Steel fabricators weld beams, frames and tanks that are too large for a robot cell, and welders are scarce. They need a tracked mobile welding robot: a six-axis arc welding arm on a battery-driven carrier with rubber tracks. One operator drives it from a few metres away across uneven workshop floors. At the work it is plugged into the mains, finds the seam and welds with solid wire under gas. It lives in spatter, fume and dust at 5 to 40 °C. The customer's own fitters look after it, so wearing and electrical units should be catalogue items. Crane or fork truck moves it between sites.

We are a small machine builder with a steel shop. We can spend €60,000 on tooling and put two fitters on each machine.

| Target or limit | Value |
|---|---|
| Volume | 100 a year |
| Works cost | €75,000 at most |
| Parked length × width × height | 3.1 × 1.6 × 1.8 m at most |
| Mass | 1,500 kg at most |
| Payload at the tool flange | 10 kg |
| Wrist centre beyond the carrier's front | 1.2 m at least |
| Repeatability at the wire tip | 0.1 mm |
| Seam misplaced, still found | 20 mm |
| Welding current | 450 A |
| Driving speed | 1.4 km/h at least |
| Turning | on the spot, on dry concrete |
| Driving on one charge | 1 h at least |
| Clearance between the tracks | 70 mm at least |
| Tool flange | ISO 9409-1-50-4-M6 |
| Wire reel | S 300, EN ISO 544 |
| Site supply | 400 V three-phase, 63 A, IEC 60309 |
| Truck forks | 150 × 50 mm, centres 500 to 900 mm |
| Stop functions | EN ISO 13849-1, PL d |

---

**Reaching past the nose**

Two load cases size most of this machine: the arm stretched out level with 10 kg on its flange, and the carrier turning on the spot on dry concrete.

First I place the arm. In the middle of a 2 m carrier its waist would stand about 1.2 m behind the bumper, and the wrist would need 2.4 m of reach to get 1.2 m past it. I put the waist 245 mm behind the front plate, which is 450 mm behind the bumper's face. Now 1.65 m is enough. The links give 150 + 695 + √(930² + 210²) = 1,798 mm, so the wrist gets 1,348 mm past the bumper. Cabinets, welding source and battery go behind the arm and balance it.

The payload alone asks 10 × 9.81 × 1.758 = 172 N m of the shoulder. I count it on top of the torch and sensor, about 6 kg. With the links I estimate 750 N m, still to be tested.

| Axis | Asked, N m (estimate) | Motor × ratio, N m | Set rating, N m |
|---|---|---|---|
| Waist | acceleration only | 4.8 × 103.7 = 498 | 400 |
| Shoulder | 750 | 9.5 × 129 = 1,226 | 780 |
| Elbow | 281 | 3.2 × 126 = 403 | 320 |
| Roll | 22 | 0.64 × 100 = 64 | 46 |
| Bend | 23 | 0.32 × 120 = 38 | 28 |
| Twist | 9, from 10 kg alone, 90 mm off axis | 0.32 × 50 = 16 | 11 |

The three main reducers are cycloidal, rated at 490, 784 and 412 N m, with their main bearings built in. At the shoulder the reducer sets the limit, not the motor. The roll reducer's crossed-roller bearing carries about 200 N m of overhanging forearm and tool, of 310.

**Castings the tooling money can buy**

The arm needs hollow, curved housings with bearing seats. Welded boxes would take fixtures and many hours from two fitters. Dies for seven arm castings would swallow the €60,000 several times over. Sand casting needs only patterns and core boxes, and 100 a year suits it. Base and turret are ductile iron, since their weight sits low and near the waist. Lower arm, elbow, forearm, fork and wrist are aluminium A356, because the shoulder has to lift them. The lower arm has 7 mm walls. Near its slimmest part, 141 × 87 mm, the shoulder's peak of 1,950 N m bends it with about 20 MPa, so stiffness matters more than strength.

**The torch cable inside the wrist**

A torch cable slung outside the forearm would catch on the steelwork. I lead it through the hollow roll axis, between two prongs and through the twist axis: 21 mm of cable in a 27 mm bore. No motor can then sit on the twist axis. Two 100 W motors lie at the fork's root, each with a belt down one prong. The twist drive turns a mitre gear pair and a hollow spindle. The price is gear backlash. Shims ground at assembly leave 0.01 mm at the 30 mm pitch radius, which is 0.01 × 42 / 30 = 0.014 mm at the wire tip, 42 mm off the axis with 15 mm of wire out.

Beside the torch sit a camera and a scanning laser, 80 mm apart and each turned in by 4.5°. Their axes meet 40 / tan 4.5° = 508 mm below them.

The arm's loom hangs in a free loop below the base, where it takes the waist's ±170°. It enters and leaves the lower arm along the shoulder and elbow axes, so there it only twists. The wire has its own stiff conduit, held by a clamp on the lower arm so that slack can't pass from one joint to the other.

**Turning 1,300 kg on rubber**

The carrier weighs 12.75 kN with everything on it. Its ground contact is 1,366 mm long and the tracks are 1,020 mm apart. At a friction of 0.7, a turn on the spot asks 0.7 × 12.75 × 1.366 / 4 = 3.05 kN m, or 3.0 kN a track. With 0.64 kN of rolling drag on each, a tenth of its load, and a sprocket pitch radius of 115 mm, that is about 417 N m a side. A 2 kW motor of 6.4 N m on an 80:1 planetary gearbox gives 512, and I rate it at 470. A motor of half that torque could only turn the carrier on its short-time peak. At 3,000 rpm the ten-tooth sprocket moves 720 mm a turn, 37.5 times a minute: 1.6 km/h.

Six wheels in a fixed row would lose contact on a rough floor. I pair them in bogies that rock ±5°, which moves each wheel about 8 mm up or down.

Rubber tracks and rocking bogies are a poor stand for a welding arm. Four feet would lift the whole carrier but need two more jacks and their drives. I use two at the front, ahead of the waist, because each track drive has one jack output. With the centre of mass near x = 1,000 mm, lifting the front takes 12.75 × 696 / 1,766 = 5.0 kN from both, and each jack gives 6 kN. Raised, the pads hang 84 mm above the floor. The 100 mm stroke leaves 16 mm for the lift and a low floor.

The hull is mild steel, laser cut, bent and welded: 8 mm sides, 4 mm floor and deck. Fork pockets slung below it would cut the room under its floor from 168 to 88 mm. Instead two 180 × 80 × 5 mm tubes pass through both sides and also carry the track beams. Welding moves plates, so the gearbox seats and the threads under the arm are cut afterwards. Covers and cabinets are mostly 2 mm sheet, which needs no tools of its own.

**Two supplies**

Driving runs on a 48 V, 200 Ah battery. Turning without pause takes 2 × 417 × 3.93 = 3.3 kW at the sprockets, or about 4.6 kW with losses and controls. Four fifths of 9.6 kWh lasts 1.7 h. Welding runs on the mains: the 25 kVA source draws 36 A behind a 40 A breaker, which leaves 27 of the 63 A. The charger's 2.5 kW and the arm motors' 5.9 kW take 12 A before losses.

**Building and mending it**

The welded frame gets its gearmotors, bogies and tracks first. The idlers slide back 35 mm to let the tracks on. Feet, battery and track drives follow. The base, waist reducer and turret are joined on the bench. Cabinets and welding source go on before the arm, so that the rear is weighted. The rest of the arm is then built up on the turret, and covers, nose and rear box come last. Motors, reducers, bearings, belts, drives and tracks are catalogue items, though some reducers need an extra dowel hole or a ground pilot.

**Against the brief**

- Volume: no process needs more than 100 a year, but the fitters' hours for that many still have to be worked out.
- Works cost and tooling: not costed, which has to be done against €75,000 and €60,000 before release. Sand castings, bent sheet, two feet and catalogue drives serve them.
- Parked size: met, 2.79 × 1.39 × 1.58 m, over the inlet, locks and parked arm.
- Mass: met by estimate, 1,300 kg; to be weighed.
- Payload: not shown. With its centre at the flange, the estimate leaves only 4% in hand at the shoulder. The moment has to be worked out from weighed parts; above 780 N m the shoulder needs a larger reducer.
- Reach past the front: met, 1.35 m.
- Repeatability and seam finding: to be tested.
- Welding current: to be tested. Source and torch are rated at 500 A, but the cables and the socket at the arm's base have to prove themselves at 450 A.
- Speed: met, 1.6 km/h.
- Turning: met on paper, 417 of 470 N m at a friction of 0.7.
- Driving on one charge: met, about 1.7 h.
- Clearance: met, 84 mm under the raised feet.
- Flange: met. It is 80 mm across, too wide for tools that centre on the rim, so its last 7 mm are turned down to the standard's 63.
- Reel and inlet: met; a 50 mm drum takes the reel's 50.5 mm bore, and the IEC 60309 inlet is for 400 V and 63 A.
- Catalogue items for wear and electrics: missed in part. Sprockets, wheels, pivot sleeves, the waist's gears, leg bushes and the sensor's window are our own. The stack light, arc start and servo-on run through a catalogue EtherCAT input and output module, as the fitters couldn't buy a circuit board of our own. For the rest I ask the buyer: will spares from our stock do? If not, catalogue parts have to be found and fitted in, which the model doesn't have.
- Heat, dust and spatter: to be tested.
- Forks: met; the tubes are 170 × 70 mm inside, at 724 mm centres.
- Crane: the M20 lifting points hold 2 t each, against 1.3 t in all; the strength of the bosses under them isn't worked out yet.
- PL d: to be validated. The safety relay, radio and drives are chosen for two channels.

Some weak spots stay open. Only the waist has a stop buffer, since buffers on the lugs cast for the other axes would strike nothing. With the controller alone to end those ranges, an overrun could crush a fitter against the carrier. So the drives' safely limited position, on encoders rated for PL d, ends each axis's range apart from the controller. Their safely limited speed, set so that all six axes together move the wire tip at 250 mm/s at most, keeps the arm slow while a fitter teaches it. A limit on one axis can't see a pose of several, so the controller alone keeps the arm off the bumper and cabinets. If it fails in teaching, the arm could still crush a fitter against them, though slowly. Against that the arm needs a safety controller that watches the pose of all axes, which isn't in the model yet. The motion controller also allows for the wire conduit, which bows up to 200 mm behind the feeder. The covers and the welding source have to come off to reach the battery; I ask the buyer whether his fitters can work that way. The idler has no recoil spring. If a track jams in reverse, the peak of 940 N m puts 940 / 0.115 = 8.2 kN on each idler bearing, above its static rating of about 6.6 kN. The drives' peak in reverse must come below 6.6 × 115 = 759 N m, less what the track's tension takes, or the idlers need larger bearings. The rear still stands on rubber while the arm welds. If that spoils the 0.1 mm, two rear feet with jacks and drives must be added.

Release waits for the sums, changes and tests named above, for a test of the waist's stop and the drives' limits, and for the buyer's answers on spares and battery.

design.py (build123d, millimetres) builds the pieces and their assembly, and ends with product, the parts list, where each made piece names the folder of its shop programs. Its other words: bodies: what moves as one, the first standing still; joins: how the copies of a body hold; joints: a tree, each at 0 in the pose drawn; stops: copies that meet at the end of a range; couples: gears, screws, belts and cables; cables: drawn only; order: each copy with the way it comes from, and how far; show: about six seconds of the product at work; yearly: how many are made in a year; spec: the ratings, loads, sizes and flows of such a product; drives: what moves each axis; tools: tool points with their payload. Part 1 of 7:

FILE: design.py
"""Tracked mobile welding robot: a six-axis arc welding arm on a battery-driven rubber-tracked carrier."""

import math
from bisect import bisect
from collections import defaultdict, namedtuple
from functools import cache, partial
from itertools import accumulate

from build123d import *


# ---------------------------------------------------------------- Ways of drawing

Ring = namedtuple("Ring", "u v r")  # a circle that an outline runs round; r is negative where the outline is hollow
CUT = Mode.SUBTRACT
AXES = {"x": Vector(1, 0, 0), "y": Vector(0, 1, 0), "z": Vector(0, 0, 1)}
PITCH = {3: 0.5, 4: 0.7, 5: 0.8, 6: 1, 8: 1.25, 10: 1.5, 12: 1.75, 16: 2, 20: 2.5}  # ISO metric coarse
CLEAR = {3: 3.4, 4: 4.5, 5: 5.5, 6: 6.6, 8: 9, 10: 11, 12: 13.5, 16: 17.5, 20: 22}  # ISO 273 medium
TAP_DRILL = {3: 2.5, 4: 3.3, 5: 4.2, 6: 5, 8: 6.8, 10: 8.5, 12: 10.2, 16: 14, 20: 17.5}
DRAFT = 1.5
LEAD_IN, TIGHT = 0.5, 0.015  # chamfer of a seat; interference of a bearing's ring
DOWEL_PLAY, DOWEL_FLOAT = 0.04, 0.5  # of a dowel in a slot: across it, and each way along it
CENTRE = [(0, 0)]
SIDES = (-1, 1)  # near, far


def across(axis, at):
    """The plane square to an axis. Its coordinates are y, z across x; x, z across y; x, y across z."""
    return {"x": Plane.YZ.offset(at), "y": Plane.XZ.offset(-at), "z": Plane.XY.offset(at)}[axis]


def point(axis, at, spot):
    return across(axis, at).from_local_coords(spot)


def polar(r, angle, centre=(0, 0)):
    return centre[0] + r * math.cos(math.radians(angle)), centre[1] + r * math.sin(math.radians(angle))


def circle_of(d, count, first=0, centre=(0, 0)):
    return [polar(d / 2, first + k * 360 / count, centre) for k in range(count)]


def grid(us, vs):
    return [(u, v) for u in us for v in vs]


def moved(spots, to, angle=0):
    return [tuple(Vector(*to) + Vector(*s).rotate(Axis.Z, angle))[:2] for s in spots]


def both(size, centre=0):
    return centre - size, centre + size


def rect(u, v, r=0):
    (u0, u1), (v0, v1) = sorted(u), sorted(v)
    return [(u0, v0, r), (u1, v0, r), (u1, v1, r), (u0, v1, r)]


def slot(a, b, width):
    return [Ring(*a, width / 2), Ring(*b, width / 2)]


def dowel_slot(d, spot):
    """Points at the origin: a dowel in it takes torque, and the scatter of its distance does no harm."""
    r, angle = math.hypot(*spot), math.degrees(math.atan2(spot[1], spot[0]))
    return slot(*(polar(end, angle) for end in both(DOWEL_FLOAT, r)), d + DOWEL_PLAY)


def tangents(marks):
    """The straight runs of a closed outline that goes anticlockwise past corners and round Rings."""
    runs = []
    for a, b in zip(marks, marks[1:] + marks[:1]):
        ra, rb = (m.r if isinstance(m, Ring) else 0 for m in (a, b))
        span = Vector(b[0] - a[0], b[1] - a[1])
        heading = math.atan2(span.Y, span.X) + math.asin((ra - rb) / span.length)
        out = Vector(math.sin(heading), -math.cos(heading))
        runs.append([Vector(*a[:2]) + out * ra, Vector(*b[:2]) + out * rb])
    return runs


def outline(marks):
    """A face inside corners (u, v), rounded corners (u, v, r) and Rings."""
    runs, edges = tangents(marks), []
    ways = [(b - a).normalized() for a, b in runs]
    for k, mark in enumerate(marks):
        if not isinstance(mark, Ring) and len(mark) > 2 and mark[2]:
            back = mark[2] * math.tan(math.radians(ways[k - 1].get_angle(ways[k])) / 2)
            runs[k - 1][1] -= ways[k - 1] * back
            runs[k][0] += ways[k] * back
    for k, (start, end) in enumerate(runs):
        if (start - runs[k - 1][1]).length > 1e-6:
            edges.append(Edge.make_tangent_arc(runs[k - 1][1], ways[k - 1], start))
        if (end - start).length > 1e-6:
            edges.append(Edge.make_line(start, end))
    return Face(Wire(edges))


def prism(axis, a, b, *outlines, mode=Mode.ADD):
    """Sketches the outlines across the axis at a and extrudes them to b."""
    with BuildSketch(across(axis, a)) as sketch:
        add([outline(marks) for marks in outlines])
    extrude(sketch.sketch, amount=abs(b - a), dir=AXES[axis] * math.copysign(1, b - a), mode=mode)


def block(x, y, z, mode=Mode.ADD):
    prism("z", *z, rect(x, y), mode=mode)


def rods(axis, a, b, d, spots=CENTRE, mode=Mode.ADD):
    with BuildSketch(across(axis, a)) as sketch:
        with Locations(*spots):
            Circle(d / 2)
    extrude(sketch.sketch, amount=abs(b - a), dir=AXES[axis] * math.copysign(1, b - a), mode=mode)


def holes(axis, a, b, d, spots=CENTRE):
    rods(axis, a, b, d, spots, CUT)


def turned(axis, profile, spots=CENTRE, mode=Mode.ADD):
    """Revolves a profile of (diameter, place along the axis[, corner radius]) about the axis through each spot."""
    planes = [Plane(point(axis, 0, spot), x_dir=across(axis, 0).x_dir, z_dir=across(axis, 0).x_dir.cross(AXES[axis])) for spot in spots]
    half = outline([(d / 2, *rest) for d, *rest in profile])
    add([Solid.revolve(plane * half, 360, Axis(plane.origin, AXES[axis])) for plane in planes], mode=mode)


def tapped(axis, mouth, end, size, spots=CENTRE):
    """Blind threads from mouth to end, drilled three pitches deeper."""
    way = math.copysign(1, end - mouth)
    floor, drill = end + way * 3 * PITCH[size], TAP_DRILL[size]
    turned(axis, [(0, mouth), (size, mouth), (size, end), (drill, end), (drill, floor), (0, floor + way * 0.18 * drill)], spots, CUT)


def drilled(axis, mouth, end, d, spots=CENTRE):
    """Blind holes that have their full diameter to end."""
    turned(axis, [(0, mouth), (d, mouth), (d, end), (0, end + math.copysign(0.3 * d, end - mouth))], spots, CUT)


def seats(axis, mouth, *steps, spot=(0, 0)):
    """Bores from mouth through steps of (diameter, floor), each with a lead-in."""
    way, profile = math.copysign(1, steps[0][1] - mouth), [(0, mouth)]
    for d, floor in steps:
        profile += [(d + 2 * LEAD_IN, mouth), (d, mouth + way * LEAD_IN), (d, floor)]
        mouth = floor
    turned(axis, profile + [(0, mouth)], [spot], CUT)


def drafted(axis, a, b, marks, edge=0, draft=DRAFT):
    """A cast pad that narrows from a to b, where its edge is rounded."""
    with BuildPart() as pad:
        face = across(axis, a) * outline(marks)
        way = AXES[axis] * math.copysign(1, b - a)
        extrude(face if face.normal_at().dot(way) > 0 else -face, amount=abs(b - a), taper=draft)
        if edge:
            fillet(pad.faces().sort_by(Axis((0, 0, 0), way))[-1].edges(), edge)
    return pad.part


def parted(axis, a, b, marks, edges=(0, 0), at=0):
    """A cast pad from a to b that narrows both ways from the parting."""
    with BuildPart() as pad:
        add([drafted(axis, at, end, marks, edge) for end, edge in zip((a, b), edges)])
    return pad.part


def folded(axis, a, b, line, t):
    """Sheet bent along an open line, at a radius of its thickness; the metal lies to the left of the line."""
    ways = [(Vector(*q) - Vector(*p)).normalized() for p, q in zip(line, line[1:])]
    right, left = [], []
    for corner, before, after in zip(line, ways[:1] + ways, ways + ways[-1:]):
        turn, inward = before.cross(after).Z, Vector(-before.Y - after.Y, before.X + after.X) / (1 + before.dot(after))
        radii = (0, 0) if abs(turn) < 1e-9 else (2 * t, t) if turn > 0 else (t, 2 * t)
        right.append((*corner, radii[0]))
        left.append((corner[0] + t * inward.X, corner[1] + t * inward.Y, radii[1]))
    prism(axis, a, b, right + left[::-1])


def flange(a, b, out, up, t, length):
    """Bends a flange square toward up from the sheet's edge a to b, which lies on the outer face; length is its outside height."""
    a, b, out, up = (Vector(v) for v in (a, b, out, up))
    with BuildSketch(Plane(a, x_dir=out, z_dir=out.cross(up))) as bend:
        add(outline([(0, 0), (2 * t, 0, 2 * t), (2 * t, length), (t, length), (t, t, t), (0, t)]))
    extrude(bend.sketch, amount=(b - a).length, dir=(b - a).normalized())


def hoop(x, y0, y1, z0, z1, n, mid, slope):
    """The outline across X at x: y0 to y1 wide at height mid, z0 to z1 high, n its fullness. Both halves lean in by slope."""
    y, half, edges = (y0 + y1) / 2, (y1 - y0) / 2, []
    for high in (z1 - mid, z0 - mid):
        lean = min(slope * abs(high), 0.6 * half)
        turns = [k * math.pi / 400 for k in range(401)]
        rise = [abs(math.sin(t)) ** (2 / n) if 0 < k < 400 else 0 for k, t in enumerate(turns)]
        fine = [Vector(x, y + (half - lean * r) * math.copysign(abs(math.cos(t)) ** (2 / n), math.cos(t)), mid + high * r) for t, r in zip(turns, rise)]
        run = [0, *accumulate((b - a).length for a, b in zip(fine, fine[1:]))]
        spots = [(bisect(run, s := run[-1] * k / 12) - 1, s) for k in range(1, 12)]
        points = [fine[0], *(fine[i] + (fine[i + 1] - fine[i]) * ((s - run[i]) / (run[i + 1] - run[i])) for i, s in spots), fine[-1]]
        ways = [Vector(0, -lean, way * high).normalized() * (run[-1] / 12) for way in (1, -1)]
        edges.append(Edge.make_spline(points, ways, parameters=list(range(13)), scale=False))
    return Wire(edges)


def even(rows, count=20):
    """Rows at even steps, on curves that pass through the given ones and never overshoot them."""
    steps = [b[0] - a[0] for a, b in zip(rows, rows[1:])]
    rates = [[(v - u) / h for u, v in zip(a, b)] for a, b, h in zip(rows, rows[1:], steps)]
    slopes = [rates[0], *([2 * p * q / (p + q) if p * q > 0 else 0 for p, q in zip(a, b)] for a, b in zip(rates, rates[1:])), rates[-1]]
    out = []
    for i in range(count):
        s, k = i * sum(steps) / (count - 1), 0
        while k < len(steps) - 1 and s > steps[k]:
            s, k = s - steps[k], k + 1
        t, h = s / steps[k], steps[k]
        out.append([(1 + 2 * t) * (1 - t) ** 2 * a + t * (1 - t) ** 2 * h * p + t * t * (3 - 2 * t) * b + t * t * (t - 1) * h * q for a, b, p, q in zip(rows[k], rows[k + 1], slopes[k], slopes[k + 1])])
    return out


def sculpted(rows, n, mid, wall=0):
    """A smooth limb along X through rows (x, y0, y1, z0, z1), parted at mid; with wall, the room inside it."""
    rows = [(x, y0 + wall, y1 - wall, z0 + wall, z1 - wall) for x, y0, y1, z0, z1 in rows]
    return Solid.make_loft([hoop(*row, n, mid, math.tan(math.radians(DRAFT))) for row in even(rows)])


def facing(axis, way, at, spots=CENTRE):
    """Places at the spots whose z points along the axis, the way given: for screws, the side that the driver comes from."""
    return [Plane(point(axis, at, spot), x_dir=across(axis, 0).x_dir, z_dir=AXES[axis] * way).location for spot in spots]


def within(frames, places):
    """Each of the places in each of the frames."""
    frames, places = ([p] if isinstance(p, Location) else p for p in (frames, places))
    return [frame * place for frame in frames for place in places]


# ---------------------------------------------------------------- Sizes: drive units

Servo = namedtuple("Servo", "square corners pilot pilot_h circle screw flange_t shaft shaft_l stator_l brake_l encoder_l")
SERVO_130 = Servo(130, 165, 110, 5, 145, 8, 12, 22, 55, 125, 50, 40)  # IEC 60072 flange 145
SERVO_110 = Servo(110, 146, 95, 5, 130, 8, 12, 19, 55, 120, 45, 40)
SERVO_80 = Servo(80, 104, 70, 3, 90, 6, 10, 19, 35, 95, 40, 30)
SERVO_60 = Servo(60, 80, 50, 3, 70, 5, 8, 14, 24, 58, 30, 20)
SERVO_40 = Servo(40, 54, 30, 2.5, 46, 4, 6, 8, 25, 56, 26, 18)
SERVO_110_LONG = SERVO_110._replace(stator_l=140)

# Reducers. z runs from the seat of the case flange toward the output.
Reducer = namedtuple("Reducer", "flange flange_t body back circle screw screws output face out_circle out_screw out_screws bore input tail")
CYCLO_50C = Reducer(222, 20, 182, 12, 204, 8, 8, 150, 60, 118, 10, 8, 54, 84, 14)
CYCLO_80 = Reducer(189, 20, 160, 34, 174, 8, 16, 140, 44, 104, 12, 9, 0, 36, 42)
CYCLO_42 = Reducer(159, 18, 136, 29, 148, 6, 16, 118, 36, 88, 10, 9, 0, 30, 38)
WAVE_32 = Reducer(142, 14, 120, 14, 132, 5, 12, 100, 30, 74, 6, 12, 36, 45, 42)
WAVE_20 = Reducer(88, 5, 72, 0, 80, 3, 12, 50, 27, 36, 6, 6, 0, 12, 14)
WAVE_17 = Reducer(85, 5, 70, 16, 78, 3, 6, 50, 13, 30, 4, 6, 0, 12, 30)
PLANETARY = Reducer(190, 12, 147.6, 86, 170, 10, 12, 120, 84, 96, 12, 10, 0, 36, 78)
OUTPUT_DOWELS = {CYCLO_80: (10, 26, 12), CYCLO_42: (8, 22, 10)}  # diameter, distance from the axis, depth of the output's E7 hole, in which the dowel slides
DOWEL_PRESS, DOWEL_TIP_ROOM = 0.02, 1  # their interference in the lower arm, and the room under their tips

# ---------------------------------------------------------------- Sizes: arm

WAIST_X, PAD_Z = 245, 440
BASE_H, WAIST_GAP = 212, 1
SHOULDER = (-150, 210)  # x, z on the turret
LOWER_L, LOWER_LEAN = 695, 57  # leaning back from upright
FORE_OFFSET, FORE_L, FORE_PITCH = 210, 930, 1
FLANGE_Z, WRIST_DROP = -110, 88  # the flange lies below the wrist centre; the bend, from straight

# Mastering: across each joint lies a pair of holes that a two-pin gauge enters with the lower arm upright, the forearm level and the tool down
GAUGE_D, GAUGE_DEPTH, GAUGE_EDGE = 4, 5, 10
Gauge = namedtuple("Gauge", "axis mouth way spot")
GREASE_PLUG = (6, 8)  # thread, length

# Base: origin in the middle of its foot.
BASE_D, BASE_WALL = 300, 8
FOOT, FOOT_T = 355, 24
FOOT_BOLTS = grid(both(150), both(150))
FOOT_DOWEL_D, FOOT_DOWELS = 12, [(-115, -162), (115, 162)]
FOOT_SLOT = dowel_slot(FOOT_DOWEL_D, FOOT_DOWELS[1])  # the first dowel locates the base, the second clocks it
BASE_TAIL_X, BASE_TAIL_W, BASE_TAIL_H = 215, 220, 184
BASE_SEAT_Z = BASE_H + WAIST_GAP - CYCLO_50C.face
BASE_WEB_Z = BASE_SEAT_Z - 16
PILOT = 4  # depth of the reducers' pilots
LINER_SEAT = (72, 3)  # diameter, depth
LOOP_X, LOOP_Z = 115, -230  # the loom hangs in a loop below the base, in which it twists
BASE_WINDOW = rect(both(80), (40, 120), 12)
BASE_PLATE_SCREWS, CONNECTOR_T = grid(both(94), (34, 126)), 4
BASE_DRAINS, CLAMP_HOLE = circle_of(236, 4, 45), 9
BASE_GAUGE = Gauge("y", -BASE_D / 2 - 0.2, 1, (0, BASE_H - GAUGE_EDGE))

# Turret: origin on the waist axis, in its lower face.
PLINTH_D, PLINTH_H = 320, 54
EAR_R, EAR_Y = 120, (-72, 100)
CHEEK_Y = -24
SHOULDER_MOTOR_Y, SHOULDER_MOTOR_SEAT, SHOULDER_SEAT_Y = 10, 170, 62
GEAR_M, PINION_TEETH, WHEEL_TEETH, GEAR_W = 2, 21, 67, 18
WAIST_MOTOR_ANGLE = 28
WAIST_MOTOR = polar(GEAR_M * (PINION_TEETH + WHEEL_TEETH) / 2, WAIST_MOTOR_ANGLE)
WAIST_MOTOR_Z = 77
WAIST_MOTOR_SEAT = rect(both(70, WAIST_MOTOR[0]), (CHEEK_Y + 14, 112), 9)
GEAR_ROOM = (150, 44)  # diameter, height
WAIST_SEAL, WAIST_BORE = (52, 62, 7), 47  # shuts the gear room against the cable tube
WAIST_PLUGS, TURRET_ROOF_Z = [(55, -85), (-42, -90)], PLINTH_H + 1  # grease inlet and outlet
REEL_PAD_Y = -160
REEL_SCREWS = grid((32, 104), (10, 26))
TURRET_TAIL = (262, 176, 54)  # end, width, height
DOG_X, DOG_THREAD = -166, 12
TAIL_HOLES = [(222, y) for y in both(58)]  # hold it on the mill
TAIL_CROSS_HOLES = [(x, 22) for x in (174, 205, 236)]  # hold it on the mill
SHOULDER_LEAD_HOLE, SHOULDER_LEAD_D = (-6, 165), 18
EAR_PAD = rect(both(9, SHOULDER[0]), both(8, SHOULDER[1] - EAR_R), 3)
TURRET_GAUGES = [Gauge("y", -PLINTH_D / 2, 1, (0, GAUGE_EDGE)), Gauge("z", SHOULDER[1] - EAR_R - 6, 1, (SHOULDER[0], EAR_Y[1] - GAUGE_EDGE))]

# The loom runs in corrugated conduit from a bracket to the middle of each hub of the lower arm, so that it only twists.
CONDUIT, CONDUIT_BEND, CONDUIT_HOLE = (36.5, 42.5), 65, 52  # NW 36: bore and outside
LOOM_T, LOOM_WEB, LOOM_DROP = 4, 64, 42  # the bracket; its origin lies on the conduit's axis, in the face of its foot
LOOM_SCREWS = [(x, -58) for x in both(14)]
TURRET_LOOM, FEEDER_LOOM = (0, PLINTH_D / 2 - 2, 70), (115, 75, 190)
SWIVEL_L = 26

# Lower arm: origin on the shoulder axis, x along the link, z along the axis from the middle plane of the arm.
LOWER_ROWS = [(20, -101, 101, 106, 210), (128, -80, 112, 104, 208), (230, -57, 114, 103, 202), (340, -41, 113, 100, 193),
              (480, -33, 108, 93, 180), (590, -44, 100, 87, 168), (680, -72, 79, 85, 160)]
LOWER_FULL, LOWER_PARTING, LOWER_WALL = 4.5, 130, 7
LOWER_HUBS = [(0, 216, 102, 215, CYCLO_80), (LOWER_L, 168, 80, 165, CYCLO_42)]  # x, diameter, near and far face, reducer
HUB_WALL, HUB_RIM, COVER_T = 20, 19, 3
LOWER_CORE_HOLE, HARNESS_HOLE = (205, 152), 40
HARNESS_BUSH = (22, HARNESS_HOLE + 0.4, 14)  # bore, outside, length; it grips the loom
HEAVY_WASHER = {10: (10.5, 25, 4), 12: (13, 30, 6)}  # DIN 7349
LOWER_BLOCK_AT, LOWER_BLOCK_HALF, LOWER_BLOCK_Z, LOWER_BLOCK_T = (589, 8), (15, 20), 81, 14
LOWER_BLOCK = rect(*map(both, LOWER_BLOCK_HALF, LOWER_BLOCK_AT), 6)
LOWER_BLOCK_SCREWS, LOWER_BLOCK_DOWEL = circle_of(20, 2, 90, LOWER_BLOCK_AT), (6, 8)  # for the conduit bracket; the dowel's diameter and depth
LOWER_GAUGES = [Gauge("x", 1 - LOWER_HUBS[0][1] / 2, 1, (0, LOWER_HUBS[0][2] + GAUGE_EDGE)), Gauge("y", 1 - LOWER_HUBS[1][1] / 2, 1, (LOWER_L, LOWER_HUBS[1][2] + GAUGE_EDGE))]

# Elbow: origin on the elbow axis, x to the rear along the forearm.
ELBOW_R, ELBOW_Y = 87, (-78, 78)
ELBOW_SEAT_Y = 48
NECK_Y = (-58, 38)
BARREL_X, BARREL_D = (-226, -68), (147, 164)
LIFT_BOSS_X, LIFT_BOSS_Z = (-140, -96), FORE_OFFSET + 91  # the lifting bosses on the barrel, and their tops
ROLL_SEAT_X = -202
ROLL_MOTOR = (-80, FORE_OFFSET)
ROLL_MOTOR_POCKET = rect((BARREL_X[1] - 114, BARREL_X[1] + 20), both(33, FORE_OFFSET), 9)
ROLL_PLUG_ROOM, ROLL_PLUG_Y = rect((BARREL_X[1] - 112, BARREL_X[1] - 58), (FORE_OFFSET - 60, FORE_OFFSET - 10), 9), ROLL_MOTOR[0] + 12  # under the motor
ROLL_GROMMET_AT, ROLL_GROMMET, NECK_WALL = (-156, 116), 20, 8  # the motor's leads leave the neck here
ROLL_GUARD_X = ROLL_SEAT_X + WAVE_32.back + 3  # seat of the guard's flange
ROLL_PLATE_SCREWS = [(-38, z) for z in both(36, FORE_OFFSET)]
ROLL_COVER_SCREWS = [(30, z) for z in both(34, FORE_OFFSET)]
ROLL_BEARING, ROLL_SHAFT_HOLE = (45, 58, 7), 52  # ISO 15, 6809
ROLL_LEAD_HOLE, ROLL_LEAD_D = (52, FORE_OFFSET), 20
FEEDER_PAD_X, FEEDER_PAD_Z = (-56, 30), 96
FEEDER_PAD_SCREWS = grid((-44, -4), (-38, 18))
JUNCTION = (-119, 68)
JUNCTION_WINDOW = rect(both(26, JUNCTION[0]), both(11, JUNCTION[1]), 7)
JUNCTION_SCREWS = [(JUNCTION[0] + x, JUNCTION[1]) for x in both(33)]
ELBOW_INLET, ELBOW_CLAMP = (-135, 85), (-112, 66)  # for the harness, and to hold it on the mill
LUG_ANGLE = -100
LUG_HOLE = polar(ELBOW_R + 7, LUG_ANGLE)  # holds it on the mill
BARREL_PAD, BARREL_PAD_Y = rect((BARREL_X[0] + 15, ROLL_SEAT_X + 12), both(11, FORE_OFFSET), 3), ELBOW_Y[0]
ELBOW_GAUGES = [Gauge("x", 1.8 - ELBOW_R, 1, (ELBOW_Y[1] - GAUGE_EDGE, 0)), Gauge("y", BARREL_PAD_Y, 1, (ROLL_SEAT_X + 6, FORE_OFFSET))]

# Forearm: origin at the wrist centre, x to the rear.
TUBE_X, ROLL_FLANGE_T = (390, 688), 14
TUBE_D = 142
TUBE_ANGLES = [90 + 72 * k for k in range(5)]
TUBE_SCREWS, TUBE_SEAT_X = [polar(61, a) for a in TUBE_ANGLES], TUBE_X[1] - 12
TUBE_PILOT, FORK_PILOT = 96, 46
TUBE_PAD = rect((-TUBE_D / 2 - 4, 6 - TUBE_D / 2), both(8), 2)
FORK_SCREWS = circle_of(64, 6)
PRONG_R, PRONG_Y, PRONG_FLOOR = 57, (50, 76), 56
PRONG = [Ring(0, 0, PRONG_R), (84, -6, 130), (215, 4, 600), (332, 2, 22), (330, 55, 90), (320, 92, 22), (160, 90, 1100)]
BELT_ROOM = [Ring(0, 0, 47), (78, -1, 120), (190, 9, 200), (324, 9, 14), (320, 83, 14), (160, 82, 900)]
WRIST_MOTORS = {1: (232, 48), -1: (284, 48)}  # by side: bend motor, twist motor
WRIST_PLATE_PITCH = 27
PRONG_COVER_SCREWS = [(95, 19), (170, 32)]
CAP_D, CAP_T, PRONG_COVER_T = 110, 10, 9
CAP_SCREWS = {side: [polar(51, a) for a in angles] for side, angles in ((1, (100, 180, 260)), (-1, (100, 200, 300)))}  # by side
BELT_FLOOR = {1: PRONG_FLOOR, -1: PRONG_FLOOR + 6}  # by side
TWIST_MOTOR_ROOM = [(201, 9, 9), *BELT_ROOM[3:5], (240, 80, 9)]
LID_X, LID_SIZE, LID_Z = 259, (104, 104), 86  # over the plugs of both motors
LID_WINDOW, LID_SCREWS = rect(both(46, LID_X), both(40), 6), grid(both(43, LID_X), both(46))
FORK_GAUGE = Gauge("x", 1.4 - PRONG_R, 1, (PRONG_Y[0] + 5, 0))

# Wrist body: origin at the wrist centre, z up along the twist axis.
WRIST_R, WRIST_Y, WRIST_NOSE_D, WRIST_NECK_D = 54, 48, 100, 88
TWIST_BEARING = (35, 95, 15)  # crossed roller ring RU66
TWIST_INNER_SCREWS, TWIST_OUTER_SCREWS, TWIST_SCREW_SEAT = circle_of(45, 8), circle_of(83, 8, 22.5), 4.4  # RU66
TWIST_SEAT_Z = -75
WRIST_NOSE_Z, NOSE_LIP_X = TWIST_SEAT_Z - 3, 28
BEND_FACE_Y = PRONG_FLOOR + WAVE_20.flange_t - WAVE_20.face
BEND_SCREW_Y = 27
TWIST_CASE_Y, TWIST_CASE_TURN, MITRE_ROOM = -40, 30, 65
CABLE_SLOT = (44, -22)  # width, floor
GUIDE_WALL, GUIDE_FLOOR, GUIDE_SCREWS = 3, 8, [(x, 0) for x in both(38)]
TWIST_SEAL, TOOL_BORE = (32, 40, 7), 27
WRIST_PLUG_Z = -44
WRIST_GAUGES = [Gauge("x", 1.2 - WRIST_R, 1, (WRIST_Y - GAUGE_EDGE, 0)), Gauge("x", WRIST_NOSE_D / 2, -1, (0, WRIST_NOSE_Z + GAUGE_EDGE))]

# Belts of the wrist, HTD 3M
Pulley = namedtuple("Pulley", "teeth bore boss")
BELT_PITCH, BELT_W, BELT_T = 3, 9, 1.6
ROLL_PULLEYS = Pulley(36, 14, 22), Pulley(72, 45, 50)
WRIST_PULLEY, BEND_PULLEY, TWIST_PULLEY = Pulley(28, 8, 14), Pulley(42, 12, 18), Pulley(28, 12, 18)
PULLEY_GAP, PULLEY_BOSS, PULLEY_L = 1, 3, 14  # from the standing face behind a pulley to its boss, its first flange and its end
WRIST_PLATE_T, ROLL_PLATE_T = 4, 5
WRIST_PULLEY_Y = PRONG_FLOOR + WAVE_20.flange_t
ROLL_PULLEY_X = BARREL_X[1] + ROLL_PLATE_T
MITRE_TEETH, MITRE_FACE, MITRE_HUB = 30, 8, 32
MITRE_BACKLASH, MITRE_SHIM = 0.01, (35, 45, 0.5)  # a shim DIN 988 behind each gear is ground at assembly to leave this
WRIST_BEARING, WRIST_BEARING_Y = (70, 90, 10), -52  # ISO 15, 6814
WRIST_JOURNAL, WRIST_SEAT = WRIST_BEARING[0] + 0.01, WRIST_BEARING[1] - 0.025  # k5, and N7 for warm aluminium
ROLL_COVER_L = 50

# Tool: ISO 9409-1-50-4-M6 flange, spacer, torch and seam sensor.
TOOL_D, TOOL_T, TOOL_RECESS, TOOL_TURN = 80, 20, 31.5, 15
TOOL_RIM = (63, 7)  # h8, where the tool seats: diameter, length
TOOL_SCREWS, TOOL_DOWEL = circle_of(50, 4, TOOL_TURN + 45), [polar(25, TOOL_TURN)]
TWIST_TURN = TOOL_TURN + 22.5  # of the bearing's inner ring
BRACKET_T = 3
SPACER_D, SPACER_L, SPACER_RING, TORCH_RING = 64, 88, 16, (76, 10)
SPACER_Z = FLANGE_Z - BRACKET_T
SPACER_GRIP = 12
TORCH_Z = SPACER_Z - SPACER_L
TORCH_SCREWS = circle_of(66, 4, 45)
NECK_L, NECK_BEND, NOZZLE_L = 418, 35, 58
SENSOR_X, SENSOR_TILT = -66, 2
SENSOR = (58, 176, (-104, 6))  # depth, width, bottom and top
SENSOR_ROOM = rect(both(66), (-96, -12), 9)
SENSOR_SCREWS = grid(both(73), (-22, -92))
OPTICS_X, OPTICS_Y, OPTICS_TOE = -27, both(40), 4.5  # laser, camera; their axes meet at the seam
OPTICS_Z, OPTICS_EARS = -50, 19
OPTICS_SCREWS = [polar(ear, -math.copysign(OPTICS_TOE, y), (y, OPTICS_Z)) for y in OPTICS_Y for ear in both(OPTICS_EARS)]
LENS_HOLES = [(OPTICS_X, y) for y in both(36)]
SENSOR_LID_T, SENSOR_LID_SCREWS = 2, grid(both(SENSOR[1] / 2 - 8), (SENSOR[2][0] + 8, SENSOR[2][1] - 8))
WINDOW_T, WINDOW_FRAME_T = 2, 4
WINDOW_SCREWS = [(OPTICS_X, y) for y in both(74)]

# Wire feeder behind the elbow, and the reel holder on the turret.
FEEDER_X, FEEDER_W, FEEDER_Z = (60, 290), 150, (113, 275)
FEEDER_PLATE_T = 6
FEEDER_SCREWS = grid((100, 220), both(42))
FEEDER_OUTLET = (-30, FORE_OFFSET)
REEL_AT, REEL_PLATE_T, REEL_STANDOFF = (158, 180), 8, 88
WIRE_ARM_T, WIRE_EYE, WIRE_ANGLE = 4, (135, 130, 72), 140  # the wire leaves the middle of the reel on a tangent, forward and close to the shoulder axis
WIRE_HOLE, WIRE_BUSH_D, WIRE_BUSH_T, COUPLING_THREAD = 20, 30, 3, 20  # two bushes insulate the live wire's coupling from the arm
REEL_DOWEL, REEL_DOWEL_DEPTHS = (25, 0), (8, 13)  # they clock the standoff on the bracket, and the wire arm on the standoff
REEL_D, REEL_W, REEL_BORE, REEL_PIN_HOLE, REEL_PIN_R = 305, 103, 50.5, 10, 44.5  # reel S 300 of EN ISO 544, at its largest and with its smallest holes
REEL_PLAY, REEL_ROOM = 0.5, 2.5  # on the hub, and round the reel in its cover
REEL_COVER_T, REEL_RIM, REEL_HOOD, REEL_HOOD_ANGLE = 3, 42, 117, 150
REEL_COVER_R = REEL_D / 2 + REEL_ROOM + REEL_COVER_T

# A clamp on the lower arm holds the wire's conduit between reel and feeder.
WIRE_CONDUIT_D, HOLD_AT, HOLD_TILT = 8, (515, -20, -120), 45  # the clamp's middle on the lower arm, and the conduit's slant there, out past the elbow motor
HOLD_T, HOLD_W = 6, 48  # its bracket
TUBE_CLAMP, TUBE_CLAMP_SCREWS, TUBE_CLAMP_SEAT = (30, 37, 27), [(0, y) for y in both(10)], 19  # DIN 3015-1, group 1: long, wide, high


# ---------------------------------------------------------------- Sizes: carrier. x runs rearward from the front plate.

LENGTH, HALF_W = 2000, 690
DECK_Z, DECK_T, DECK_RAIL = 475, 4, 47
SKIRT_Z, SKIRT_T = 220, 3
DECK_Y = HALF_W - SKIRT_T
FRONT_T = 8
JACK_LEAD_HOLES, JACK_GROMMET = [(y, 350) for y in both(230)], 30
HULL_Y, HULL_T, FLOOR_T = 400, 8, 4
FLOOR = [(FRONT_T, 225), (90, 168), (2090, 168), (2300, 222), (2300, 266)]
FLOOR_Z, TAIL_Z = FLOOR[1][1] + FLOOR_T, FLOOR[-1][1]
DRAINS, HULL_STUD = grid((130, 1720), both(360)), (1720, 0)
FORK_X, FORK_Z, FORK_TUBE, FORK_L = (628, 1352), 265, (180, 80, 5), 1368
PAD_X, PAD_T = (58, 432), 25
ARM_WELL = rect((PAD_X[0] - 2, 590), both(215), 20)
HATCH = rect((735, 1245), both(322), 20)
HATCH_SCREWS = grid((760, 990, 1220), both(338))
HATCH_HOLE = (1100, 284)
DRIVE_BAY = rect((1510, 1950), both(300), 20)
EYES = [(x, side * y) for x, y in ((31, 388), (1293, 370)) for side in SIDES]
BOSS_D, BOSS_L = 44, 76
FRONT_BOSS_Z = 404
POSTS = [(x, side * y) for side in SIDES for x, y in ((660, 254), (660, 620), (1240, 620))]
SKIRT_SCREWS, SKIRT_SCREW_Z = (32, 489, 774, 1214, 1498), 439
SKIRT_REAR_SCREWS = (625, 660)

# Running gear.
TRACK_Y, TRACK_W, TRACK_T, CLEAT_H, TRACK_LINKS, TRACK_CORD = 510, 180, 22, 8, 58, 10.6
TRACK_DENT = 0.3  # of the rubber under a wheel
WHEEL_R, IDLER_R, SPROCKET_R, SPROCKET_TEETH, SPROCKET_T = 67, 82, 104, 10, 20
WHEEL_Z = WHEEL_R + TRACK_T + CLEAT_H
BOGIE_X, BOGIE_Z, BOGIE_ARM, BOGIE_SWING = [425 + k * 588 for k in range(3)], 195, 95, 5
IDLER, SPROCKET = (139, 236), (1865, 250)
ROLLER, ROLLER_TILT = (990, 300), 18
BEAM_GAP, PLATE_T, BEAM_X, BEAM_Z = 44, 8, (208, 1738), (170, 290)
ROCKER_GAP = BEAM_GAP + 2 * PLATE_T + 1
YOKE_GAP = ROCKER_GAP - 0.4  # its bolts draw a yoke's plates onto the beam
TIE_L, TIE_X = 260, (272, 1450)  # flat bars that close the beam to a box outside the fork tubes
HUB_D, HUB_L, WHEEL_BEARING = 60, 100, (20, 47, 14)  # ISO 15, 6204
WHEEL_HUB_L, WHEEL_W = 28, 38
WHEEL_GUIDE, WHEEL_FLARE = 5, 3  # the flat inner face that guides the track, from the hub's end, and the lead-in at its rim
GUIDE_H, GUIDE_PLAY, GUIDE_TAPER, GUIDE_ROOM = 21, 2, 2.5, 6  # the track's lugs: height, play at the wheels, lean of the flank, room under the plates
PIVOT_D, PIVOT_BORE, BUSH_D, BUSH_L = 22, 13, 25, 10
YOKE_BOLTS, YOKE_END, YOKE_TRAVEL = [(127, -22), (217, 22)], 262, (35, 12)  # the idler goes back to let the track on, and forward to tighten it
ROLLER_BOLTS = [(140, -22), (230, 22)]
TENSION_X, TENSION_Y, TENSION_Z = 456, 57, IDLER[1] + 22  # the screw lies outside the beam, where a spanner reaches it
SPROCKET_PILOT, GEARBOX_TURN = 50, 90
GEARBOX_PAD_D, GEARBOX_PAD_T, GEARBOX_WELD_LAND, GEARBOX_DOWEL = 200, 16, 6, (10, 24)
CASE_DOWELS, SPROCKET_DOWELS = circle_of(PLANETARY.circle, 2), circle_of(68, 2, 180 / PLANETARY.out_screws)
CASE_SLOTS, SPROCKET_SLOTS = ([dowel_slot(GEARBOX_DOWEL[0], spot) for spot in spots] for spots in (CASE_DOWELS, SPROCKET_DOWELS))  # the pilots centre

# Feet: origin on the floor under the leg.
FEET = [(-70, y) for y in both(385)]
LEG, LEG_Z = (100, 200, 5), (137, 429)
SOLE_T, RUBBER_T, FOOT_STROKE = 8, 45, 100
SOLE_SCREWS = [(0, y) for y in both(62)]
LEG_PIN_D, LEG_PIN_Z, LEG_DRAIN = 16, 182, 12
RAM_FLOAT = 2  # of the ram's eye on the pin, each way, so that no side load reaches the jack
RAM_END, RAM_SEAT_D = LEG_PIN_Z - 17, 40
LEG_HOLES = [(y, 350) for y in both(60)]  # for clamping
LEG_WINDOWS = [rect(both(44), z, 6) for z in ((146, 178), (190, 224))]
LEG_NOTCH = rect(both(12), (398, LEG_Z[1] + 20), 6)  # for the jack's lead
COLLAR_T, COLLAR_Z, SHELF_Z = 12, (228, 308), 431
LEG_PLAY, LEG_BUSH_WALL, LEG_BUSH_T = 0.2, 5, 8  # on each side of the leg; the bush's sleeve and its flange
LEG_BUSH_SCREWS, WIDE_WASHER = grid(both(35), both(115)), (6.4, 18, 1.6)
JACK_SCREWS = grid(both(20), (-18, 62))

# Nose, covers and rear box.
NOSE_X, NOSE_R, NOSE_GAP, NOSE_T = -168, 70, 410, 3
BUMPER_X, BUMPER_Y, BUMPER_Z = -205, 538, (245, 455)
NOSE_SCREW_SPAN = 55
NOSE_SCREWS = [(662, z) for z in both(NOSE_SCREW_SPAN, (DECK_Z + SKIRT_Z) / 2)]
SHEET_T = 2
CLINCH_HOLE = {5: 6.4, 6: 8.7}  # for self-clinching nuts
COVER_RISE, COVER_Z, WELL_Y = 600, (483, 553), 235
BASE_GAP = 10  # between the arm's base and the covers
RIB_T, RIB_X, RIB_Y, SHORT_RIB_Y = 3, (8, 640), (241, 355, 480, 608), (20, 130)  # under the sloping leaves
COVER_NUT = (20, 16, 20)  # flat bar: wide, high, long
COVER_SCREWS = [(x, y + (RIB_T + COVER_NUT[2]) / 2) for x, y in ((500, RIB_Y[0]), (140, RIB_Y[-1]))]  # from below
HOOD = ((566, 602), (945, 671))
HOOD_SCREWS = [POSTS[3], (900, POSTS[3][1])]
REAR_BOX_X, REAR_BOX_Y, REAR_BOX_TOP = 2338, 470, ((2170, 580), 503)
TRACK_ROOM_X, TRACK_ROOM_Z = LENGTH + 30, 335  # the rear box stands back from the cleats
REAR_FLOOR_SCREWS = [(REAR_BOX_X - 26, y) for y in both(436)]
REAR_TOP_SCREWS = [(y, 600) for y in both(300)]
LOUVRES = [(2290 - 78 * i, 297 + 33 * k) for i in range(4) for k in range(8 if i else 7)]
REAR_FITTINGS = [(y, 400) for y in (-200, 0, 200)]  # mains inlet, main switch, battery switch
INLET_BOSSES = grid(both(42), both(42))
INLET_SCREWS = [(u + y, v + z) for u, v in REAR_FITTINGS for y, z in INLET_BOSSES]
MUD_Y = (HULL_Y - HULL_T, REAR_BOX_Y - SHEET_T)  # plates shut the rear box off from the tracks
TERMINAL_X, TERMINAL_Y, TERMINAL_Z, TERMINAL_LIP = 2216, (-270, 70), (335, 465), 24  # the closed room behind the inlet and the main switch
TERMINAL_STUDS = grid((-240, -100, 40), (TERMINAL_Z[0] - 14, TERMINAL_Z[1] + 14))
REAR_EARTH_STUDS, TERMINAL_EARTH_STUD = [(y, 356) for y in (-120, -80)], (-130, 376)
ISOLATOR_DEPTH, ISOLATOR_POLES, INLET_DEPTH, INLET_EARTH = 70, both(16), 40, -24
Gland = namedtuple("Gland", "size flats length cable at")
GLAND_PITCH, GLAND_THREAD, GLAND_NUT = 1.5, 10, 5  # EN 62444
GLANDS = {"Mains gland": Gland(32, 41, 36, 22, moved([REAR_FITTINGS[1]], (ISOLATOR_POLES[1], 0))[0]), "Earth gland": Gland(12, 17, 22, 6, moved([REAR_FITTINGS[0]], (INLET_EARTH, 0))[0])}

# Side cabinets: origin in the middle of the floor, the door toward -y.
CABINET_X, CABINET_Y = 1665, 525
CAB_X, CAB_Y, CAB_H, CAB_FLOOR_T = 335, 165, 880, 3
CAB_BOLTS = grid(both(280), (-110, 90))
FACE_SCREWS = [(x, 22 - CAB_Y) for x in both(240)]
CAB_CABLE_HOLE, CAB_GROMMET = (0, 58), 80
VENT, VENT_CUT, VENT_T, VENT_Z = 148, 125, 8, (189, 731)
VENT_SCREWS = [(u, 0) for u in both(68)]
STOP_AT = (-66, 456)
STOP_SCREWS = [(0, z) for z in both(30)]
LIGHT_AT, ANTENNA_AT = (-267, 0), (-102, 0)
RESET_AT = (200, 0)
CONTROL_PORTS = {"Mode switch": (-100, 580), "Guard socket": (-100, 340), "Pendant socket": (-100, 460)}  # in the near cabinet's rear wall
PORT_THREAD, PORT_DEPTH = 20, 30
PENDANT, PENDANT_AT = (170, 260, 50), (60, 360)  # its size, and the middle of its holder's floor

HOLDER_WALL, HOLDER_H, HOLDER_SCREWS = 8, 110, grid(both(60), (20, 90))
DOOR_X, DOOR_HALF, DOOR_Z, DOOR_GAP, DOOR_DEPTH = -11, 279, (29, 838), 3, 18
SCREEN_HALF, SCREEN_Z, SCREEN_DEPTH = 233, (513, 803), (16, 60)
VESA_100 = grid(both(50), both(50))
DRAWER_Z, DRAWER = 437, (380, 62)
DRAWER_SCREWS = [(x, DRAWER_Z) for x in both(202)]
LOCK_AT = (240, 386)
CAM_FACE, CAM_T, CAM_L = 22, 3, 36
KEEPER_LEAF, KEEPER_FOOT, FOAM = 17, 20, (12, 3)  # the door squeezes the foam by a third
HINGE_AT, HINGE_Z, HINGE_W, DOOR_SWING = (-DOOR_HALF - 24, 10), (140, 435, 730), 40, 100
EARTH_STUDS, DOOR_STUD = [(40 * k - 210, 460) for k in range(5)], (-235, 490)
LUG = (1, 16, 12)  # thickness, reach and height
PANEL_POSTS, PANEL_STANDOFF, PANEL_T = grid(both(235), (125, 775)), 20, 4

# Drive cabinet between them: origin on the middle line, at its front face and the top of the plinth.
CENTRE_X, CENTRE_Y, PLINTH_Z, PLINTH_T = 1480, 357, 660, 3
CENTRE_L, CENTRE_H = LENGTH - CENTRE_X, DECK_Z + CAB_H - PLINTH_Z
CENTRE_SLOTS = grid([110 * (k - 2.5) for k in range(6)], [340 + 15 * k for k in range(21)])
PLINTH_SCREWS = [(CENTRE_X - 20, y) for y in both(300)]
PLINTH_REAR_SCREWS = [(y, SKIRT_SCREW_Z) for y in both(300)]
RACK_X, RACK_T, RACK_HALF, RACK_H, RACK_FOOT = 110, 4, 310, 470, 170
RACK_STUDS, FLOOR_STUD, BACK_STUD = [(200 - 40 * k, 120) for k in range(3)], (470, 60), (40, 120)
RACK_SCREWS, CENTRE_SCREWS = grid((RACK_X + 30, RACK_X + RACK_FOOT - 20), both(280)), [(CENTRE_L - 70, y) for y in both(280)]
FILTER, FILTER_T, FILTERS = 340, 4, [(y, 490) for y in both(172)]  # behind the slots
FILTER_STUDS = [(0, z) for z in both(FILTER / 2 - 8)]
CENTRE_HOLE_X, CENTRE_HOLE_HALF, LANE_PITCH = 380, (20, 200), 14  # for cables
CENTRE_LANES = {-13: 6, -12: 6, -11: 6, -10: 6, -9: 13, -6: 13, -3: 11, 0: 11, 3: 11, 6: 11, 10: 6, 12: 11}  # the cable's diameter in each
BACK_SCREWS = grid(both(CENTRE_Y - 18), (40, CENTRE_H / 2, CENTRE_H - 40))
FAN, FAN_CUT, FAN_DEPTH, FANS = 204, 177, 80, [(y, 130) for y in both(200)]  # they blow in below the drives, and the air leaves by the slots
FAN_SCREWS = grid(both(70), both(95))

# Bought equipment, but for the welding source.
Device = namedtuple("Device", "w h d")
DEVICE_SCREW, STUD_D = 4, 6
COMPUTER, SAFETY_RELAY, CONVERTER, RECEIVER = Device(240, 170, 70), Device(185, 100, 110), Device(100, 125, 65), Device(110, 100, 50)
SIGNAL_MODULE = Device(130, 100, 50)
BREAKER, BRANCH_BREAKER, MAINS_CONTACTOR = Device(108, 130, 85), Device(54, 90, 75), Device(56, 110, 95)
FUSE_BOX, BATTERY_CONTACTOR, CHARGER = Device(130, 150, 90), Device(80, 110, 95), Device(190, 300, 95)
LARGE_DRIVE, SMALL_DRIVE, TRACK_DRIVE, RESISTOR = Device(90, 200, 185), Device(55, 170, 165), Device(130, 200, 65), Device(80, 300, 45)
CONTROL_PANEL = {"Computer": (COMPUTER, [(-90, 250)]), "Safety relay": (SAFETY_RELAY, [(140, 640)]), "Converter": (CONVERTER, [(150, 250)]),
                 "Radio receiver": (RECEIVER, [(150, 450)]), "Signal module": (SIGNAL_MODULE, [(-90, 640)])}
POWER_PANEL = {"Breaker": (BREAKER, [(-165, 660)]), "Branch breaker": (BRANCH_BREAKER, [(-65, 660), (0, 660)]), "Mains contactor": (MAINS_CONTACTOR, [(80, 660)]),
               "Welder breaker": (BRANCH_BREAKER, [(-10, 260)]), "Fuse box": (FUSE_BOX, [(-110, 260)]), "Battery contactor": (BATTERY_CONTACTOR, [(175, 660)]), "Charger": (CHARGER, [(120, 320)])}
DRIVE_RACK = {"Large drive": (LARGE_DRIVE, [(-230, 330), (-115, 330)]), "Small drive": (SMALL_DRIVE, [(-10 + 80 * k, 330) for k in range(4)])}
TRACK_DRIVES, RESISTOR_AT = [(1580, y) for y in both(130)], (2040, 0)
MODULE_PLUGS = {name: 20 * k - 50 for k, name in enumerate(("light", "computer", "arc", "drives", "safety", "supply"))}  # along the signal module's terminal strip
BATTERY_AT, BATTERY = (990, 0), (470, 560, 265)
BATTERY_SCREWS = grid(both(180), both(298))
WELDER_AT, WELDER = (1112, -285), (320, 515, 489)
WELDER_SCREWS = grid(both(45), (-16, WELDER[1] + 16))
BASE_SOCKETS = [(y, 80) for y in both(40)]


# ---------------------------------------------------------------- Arm castings


def motor_screws(servo, centre=(0, 0)):
    return circle_of(servo.circle, 4, 45, centre)


def case_screws(reducer, centre=(0, 0), turn=0):
    return circle_of(reducer.circle, reducer.screws, turn + 180 / reducer.screws, centre)


def output_screws(reducer, centre=(0, 0)):
    return circle_of(reducer.out_circle, reducer.out_screws, 0, centre)


def gauge_holes(*gauges):
    for axis, mouth, way, spot in gauges:
        drilled(axis, mouth - way, mouth + way * GAUGE_DEPTH, GAUGE_D, [spot])


@cache
def base_body():
    with BuildPart() as body:
        add(parted("z", 0, FOOT_T, rect(both(FOOT / 2), both(FOOT / 2), 25), (0, 3), at=FOOT_T / 2))
        turned("z", [(0, FOOT_T / 2), (BASE_D + 26, FOOT_T / 2), (BASE_D + 26, FOOT_T - 1), (BASE_D + 8, FOOT_T, 8), (BASE_D, BASE_H), (0, BASE_H)])
        add(parted("z", 0, BASE_TAIL_H, rect((60, BASE_TAIL_X + 5.5), both(BASE_TAIL_W / 2 + 4), 14), (0, 8), at=FOOT_T / 2))
        add(drafted("z", BASE_TAIL_H - 10, BASE_H - 3, rect((140, 182), both(13), 5), 2))  # stop block of the waist
    return body.part


@cache
def base_room():
    """Above and below the web, and the tunnel to the connector plate."""
    inside = BASE_D - 2 * BASE_WALL
    with BuildPart() as room:
        turned("z", [(0, -20), (inside + 7, -20), (inside + 8, 0), (inside + 2, BASE_WEB_Z + 2, 10), (176, BASE_WEB_Z + 2), (168, BASE_WEB_Z - 3), (60, BASE_WEB_Z - 3), (60, BASE_SEAT_Z + PILOT + 3),
                     (172, BASE_SEAT_Z + PILOT + 3), (184, BASE_WEB_Z + 13), (inside, BASE_WEB_Z + 13, 10), (inside, BASE_H), (inside - 1, BASE_H + 20), (0, BASE_H + 20)])
        prism("x", 100, BASE_TAIL_X - 8, rect(both(BASE_TAIL_W / 2 - 8), (14, BASE_WEB_Z - 2), 14))
        prism("x", 100, BASE_TAIL_X + 40, BASE_WINDOW)
    return room.part


def make_base():
    with BuildPart() as base:
        add(base_body())
        add(base_room(), mode=CUT)
        block((BASE_TAIL_X, BASE_TAIL_X + 20), both(FOOT / 2), (0, BASE_H), CUT)
        block(both(FOOT), (-FOOT, 2 - FOOT / 2), (0, FOOT_T), CUT)  # datum edge
        holes("z", BASE_SEAT_Z + PILOT, BASE_H, 200)
        seats("z", BASE_SEAT_Z + PILOT, (CYCLO_50C.output, BASE_SEAT_Z), (LINER_SEAT[0], BASE_SEAT_Z - LINER_SEAT[1]))
        holes("z", BASE_WEB_Z - 10, BASE_WEB_Z, 150)
        holes("z", BASE_WEB_Z, BASE_SEAT_Z, CLEAR[CYCLO_50C.out_screw], output_screws(CYCLO_50C))
        holes("z", 0, FOOT_T, CLEAR[16], FOOT_BOLTS)
        holes("z", FOOT_T - 2, FOOT_T + 5, 34, FOOT_BOLTS)
        holes("z", 0, FOOT_T, FOOT_DOWEL_D, FOOT_DOWELS[:1])
        prism("z", 0, FOOT_T, FOOT_SLOT, mode=CUT)
        holes("z", BASE_WEB_Z - 5, BASE_SEAT_Z + 5, CLAMP_HOLE, BASE_DRAINS)
        tapped("x", BASE_TAIL_X, BASE_TAIL_X - 14, 6, BASE_PLATE_SCREWS)
        gauge_holes(BASE_GAUGE)
    return base.part


EAR = [Ring(*SHOULDER, EAR_R), (-108, 66, 16), (-122, 20), (-30, 20, 4), (-24, 120, 60)]
CHEEK = [Ring(*SHOULDER, EAR_R - 1), (-106, 66, 16), (-112, 22, 4), (142, 22, 4), (142, 128, 40)]
SCOOP = [Ring(*SHOULDER, 100), (-80, 58, 45), (40, 58, 20), (22, 215, 120)]


@cache
def turret_body():
    with BuildPart() as body:
        turned("z", [(0, 0), (PLINTH_D, 0), (PLINTH_D, 26, 10), (268, 36, 24), (226, PLINTH_H + 8), (0, PLINTH_H + 8)])
        prism("x", *both(PLINTH_D), [(-160, PLINTH_H - 1), (0, PLINTH_H + 3), (160, PLINTH_H - 1), (160, 100), (-160, 100)], mode=CUT)
        add(drafted("y", 0, EAR_Y[1], EAR))
        add(drafted("y", 0, EAR_Y[0], CHEEK, 14))
        add(parted("y", -40, 98, rect((WAIST_MOTOR[0] - 60, WAIST_MOTOR[0] + 60), (8, WAIST_MOTOR_Z + 4), 6), (0, 5)))
        add(parted("y", REEL_PAD_Y, -20, rect((12, 130), (-3, 52), 5), at=-21))
        add(parted("y", *both(TURRET_TAIL[1] / 2), rect((120, TURRET_TAIL[0]), (-3, TURRET_TAIL[2]), 5), (4, 4)))
        add(parted("y", -22, 22, rect((DOG_X - 12, -140), (-3, 24), 8), (4, 4)))  # boss of the stop dog
        add(drafted("y", 0, EAR_Y[1] - 2, EAR_PAD, draft=1))
        add(drafted("y", EAR_Y[0], CHEEK_Y - 12, SCOOP, 30, draft=6), mode=CUT)
        turned("y", [(0, EAR_Y[0]), (192, EAR_Y[0]), (183, -1, 6), (0, -1)], [SHOULDER], CUT)
    return body.part


@cache
def turret_room():
    """The gear room, the hollow of the neck and that under the tail."""
    with BuildPart() as room:
        turned("z", [(0, -30), (GEAR_ROOM[0], -30), (GEAR_ROOM[0], 28, 3), (236, 28, 6), (226, GEAR_ROOM[1], 6), (0, GEAR_ROOM[1])])
        prism("y", CHEEK_Y, 72, [(-84, 32, 4), (-40, 32, 4), (-38, 150, 6), (-94, 98, 8)])
        prism("z", -30, TURRET_TAIL[2] - 12, rect((140, TURRET_TAIL[0] - 12), both(TURRET_TAIL[1] / 2 - 11), 10))
    return room.part


@cache
def motor_bay():
    """Behind the cheek, where the waist motor stands."""
    with BuildPart() as bay:
        prism("y", CHEEK_Y, 0, [(-22, WAIST_MOTOR_Z + 4, 8), (170, WAIST_MOTOR_Z + 4), (170, 350), (-22, 350)])
        prism("y", CHEEK_Y, CHEEK_Y + 14.5, rect(both(66, WAIST_MOTOR[0]), (WAIST_MOTOR_Z - 2, WAIST_MOTOR_Z + 10), 2))  # relief for the cutter
        prism("y", EAR_Y[0] + 14, CHEEK_Y, [(52, WAIST_MOTOR_Z + 12, 8), (128, WAIST_MOTOR_Z + 12, 8), (128, 120, 12), (44, 192, 6)])
    return bay.part


def make_turret():
    with BuildPart() as turret:
        add(turret_body())
        block(both(300), both(300), (-10, 0), CUT)
        add([turret_room(), motor_bay()], mode=CUT)
        seats("y", EAR_Y[1], (CYCLO_80.flange + 3, SHOULDER_SEAT_Y), (CYCLO_80.body, SHOULDER_SEAT_Y - CYCLO_80.back - 2), (SERVO_130.pilot, SHOULDER_MOTOR_Y), spot=SHOULDER)
        holes("y", -2, SHOULDER_MOTOR_Y, SHOULDER_MOTOR_SEAT, [SHOULDER])
        tapped("y", SHOULDER_SEAT_Y, SHOULDER_SEAT_Y - 18, CYCLO_80.screw, case_screws(CYCLO_80, SHOULDER))
        holes("y", SHOULDER_MOTOR_Y, SHOULDER_SEAT_Y - CYCLO_80.back - 2, SERVO_130.screw, motor_screws(SERVO_130, SHOULDER))
        seats("z", 0, (CYCLO_50C.body, CYCLO_50C.back + 1))
        seats("z", GEAR_ROOM[1], (WAIST_SEAL[1], GEAR_ROOM[1] + WAIST_SEAL[2]), (WAIST_SEAL[0] + 2, GEAR_ROOM[1] + WAIST_SEAL[2] + 2), (WAIST_BORE, WAIST_MOTOR_Z + 10))
        holes("z", GEAR_ROOM[1], TURRET_ROOF_Z + 1, GREASE_PLUG[0], WAIST_PLUGS)
        tapped("z", 0, 18, CYCLO_50C.screw, case_screws(CYCLO_50C, turn=WAIST_MOTOR_ANGLE))
        prism("z", WAIST_MOTOR_Z, WAIST_MOTOR_Z + 8, WAIST_MOTOR_SEAT, mode=CUT)
        seats("z", WAIST_MOTOR_Z, (SERVO_110.pilot, WAIST_MOTOR_Z - 8), (54, CYCLO_50C.back), spot=WAIST_MOTOR)
        tapped("z", WAIST_MOTOR_Z, WAIST_MOTOR_Z - 17, SERVO_110.screw, motor_screws(SERVO_110, WAIST_MOTOR))
        tapped("y", REEL_PAD_Y, REEL_PAD_Y + 15, 6, REEL_SCREWS)
        holes("y", CHEEK_Y - 22, CHEEK_Y, SHOULDER_LEAD_D, [SHOULDER_LEAD_HOLE])
        tapped("z", 0, 14, DOG_THREAD, [(DOG_X, 0)])
        block(both(40), (TURRET_LOOM[1], PLINTH_D), (0, 30), CUT)
        tapped("y", TURRET_LOOM[1], TURRET_LOOM[1] - 12, 6, moved(LOOM_SCREWS, TURRET_LOOM[::2]))
        gauge_holes(*TURRET_GAUGES)
        holes("z", 0, PLINTH_H + 5, CLAMP_HOLE, TAIL_HOLES)
        holes("y", *both(TURRET_TAIL[1] / 2), CLAMP_HOLE, TAIL_CROSS_HOLES)
    return turret.part
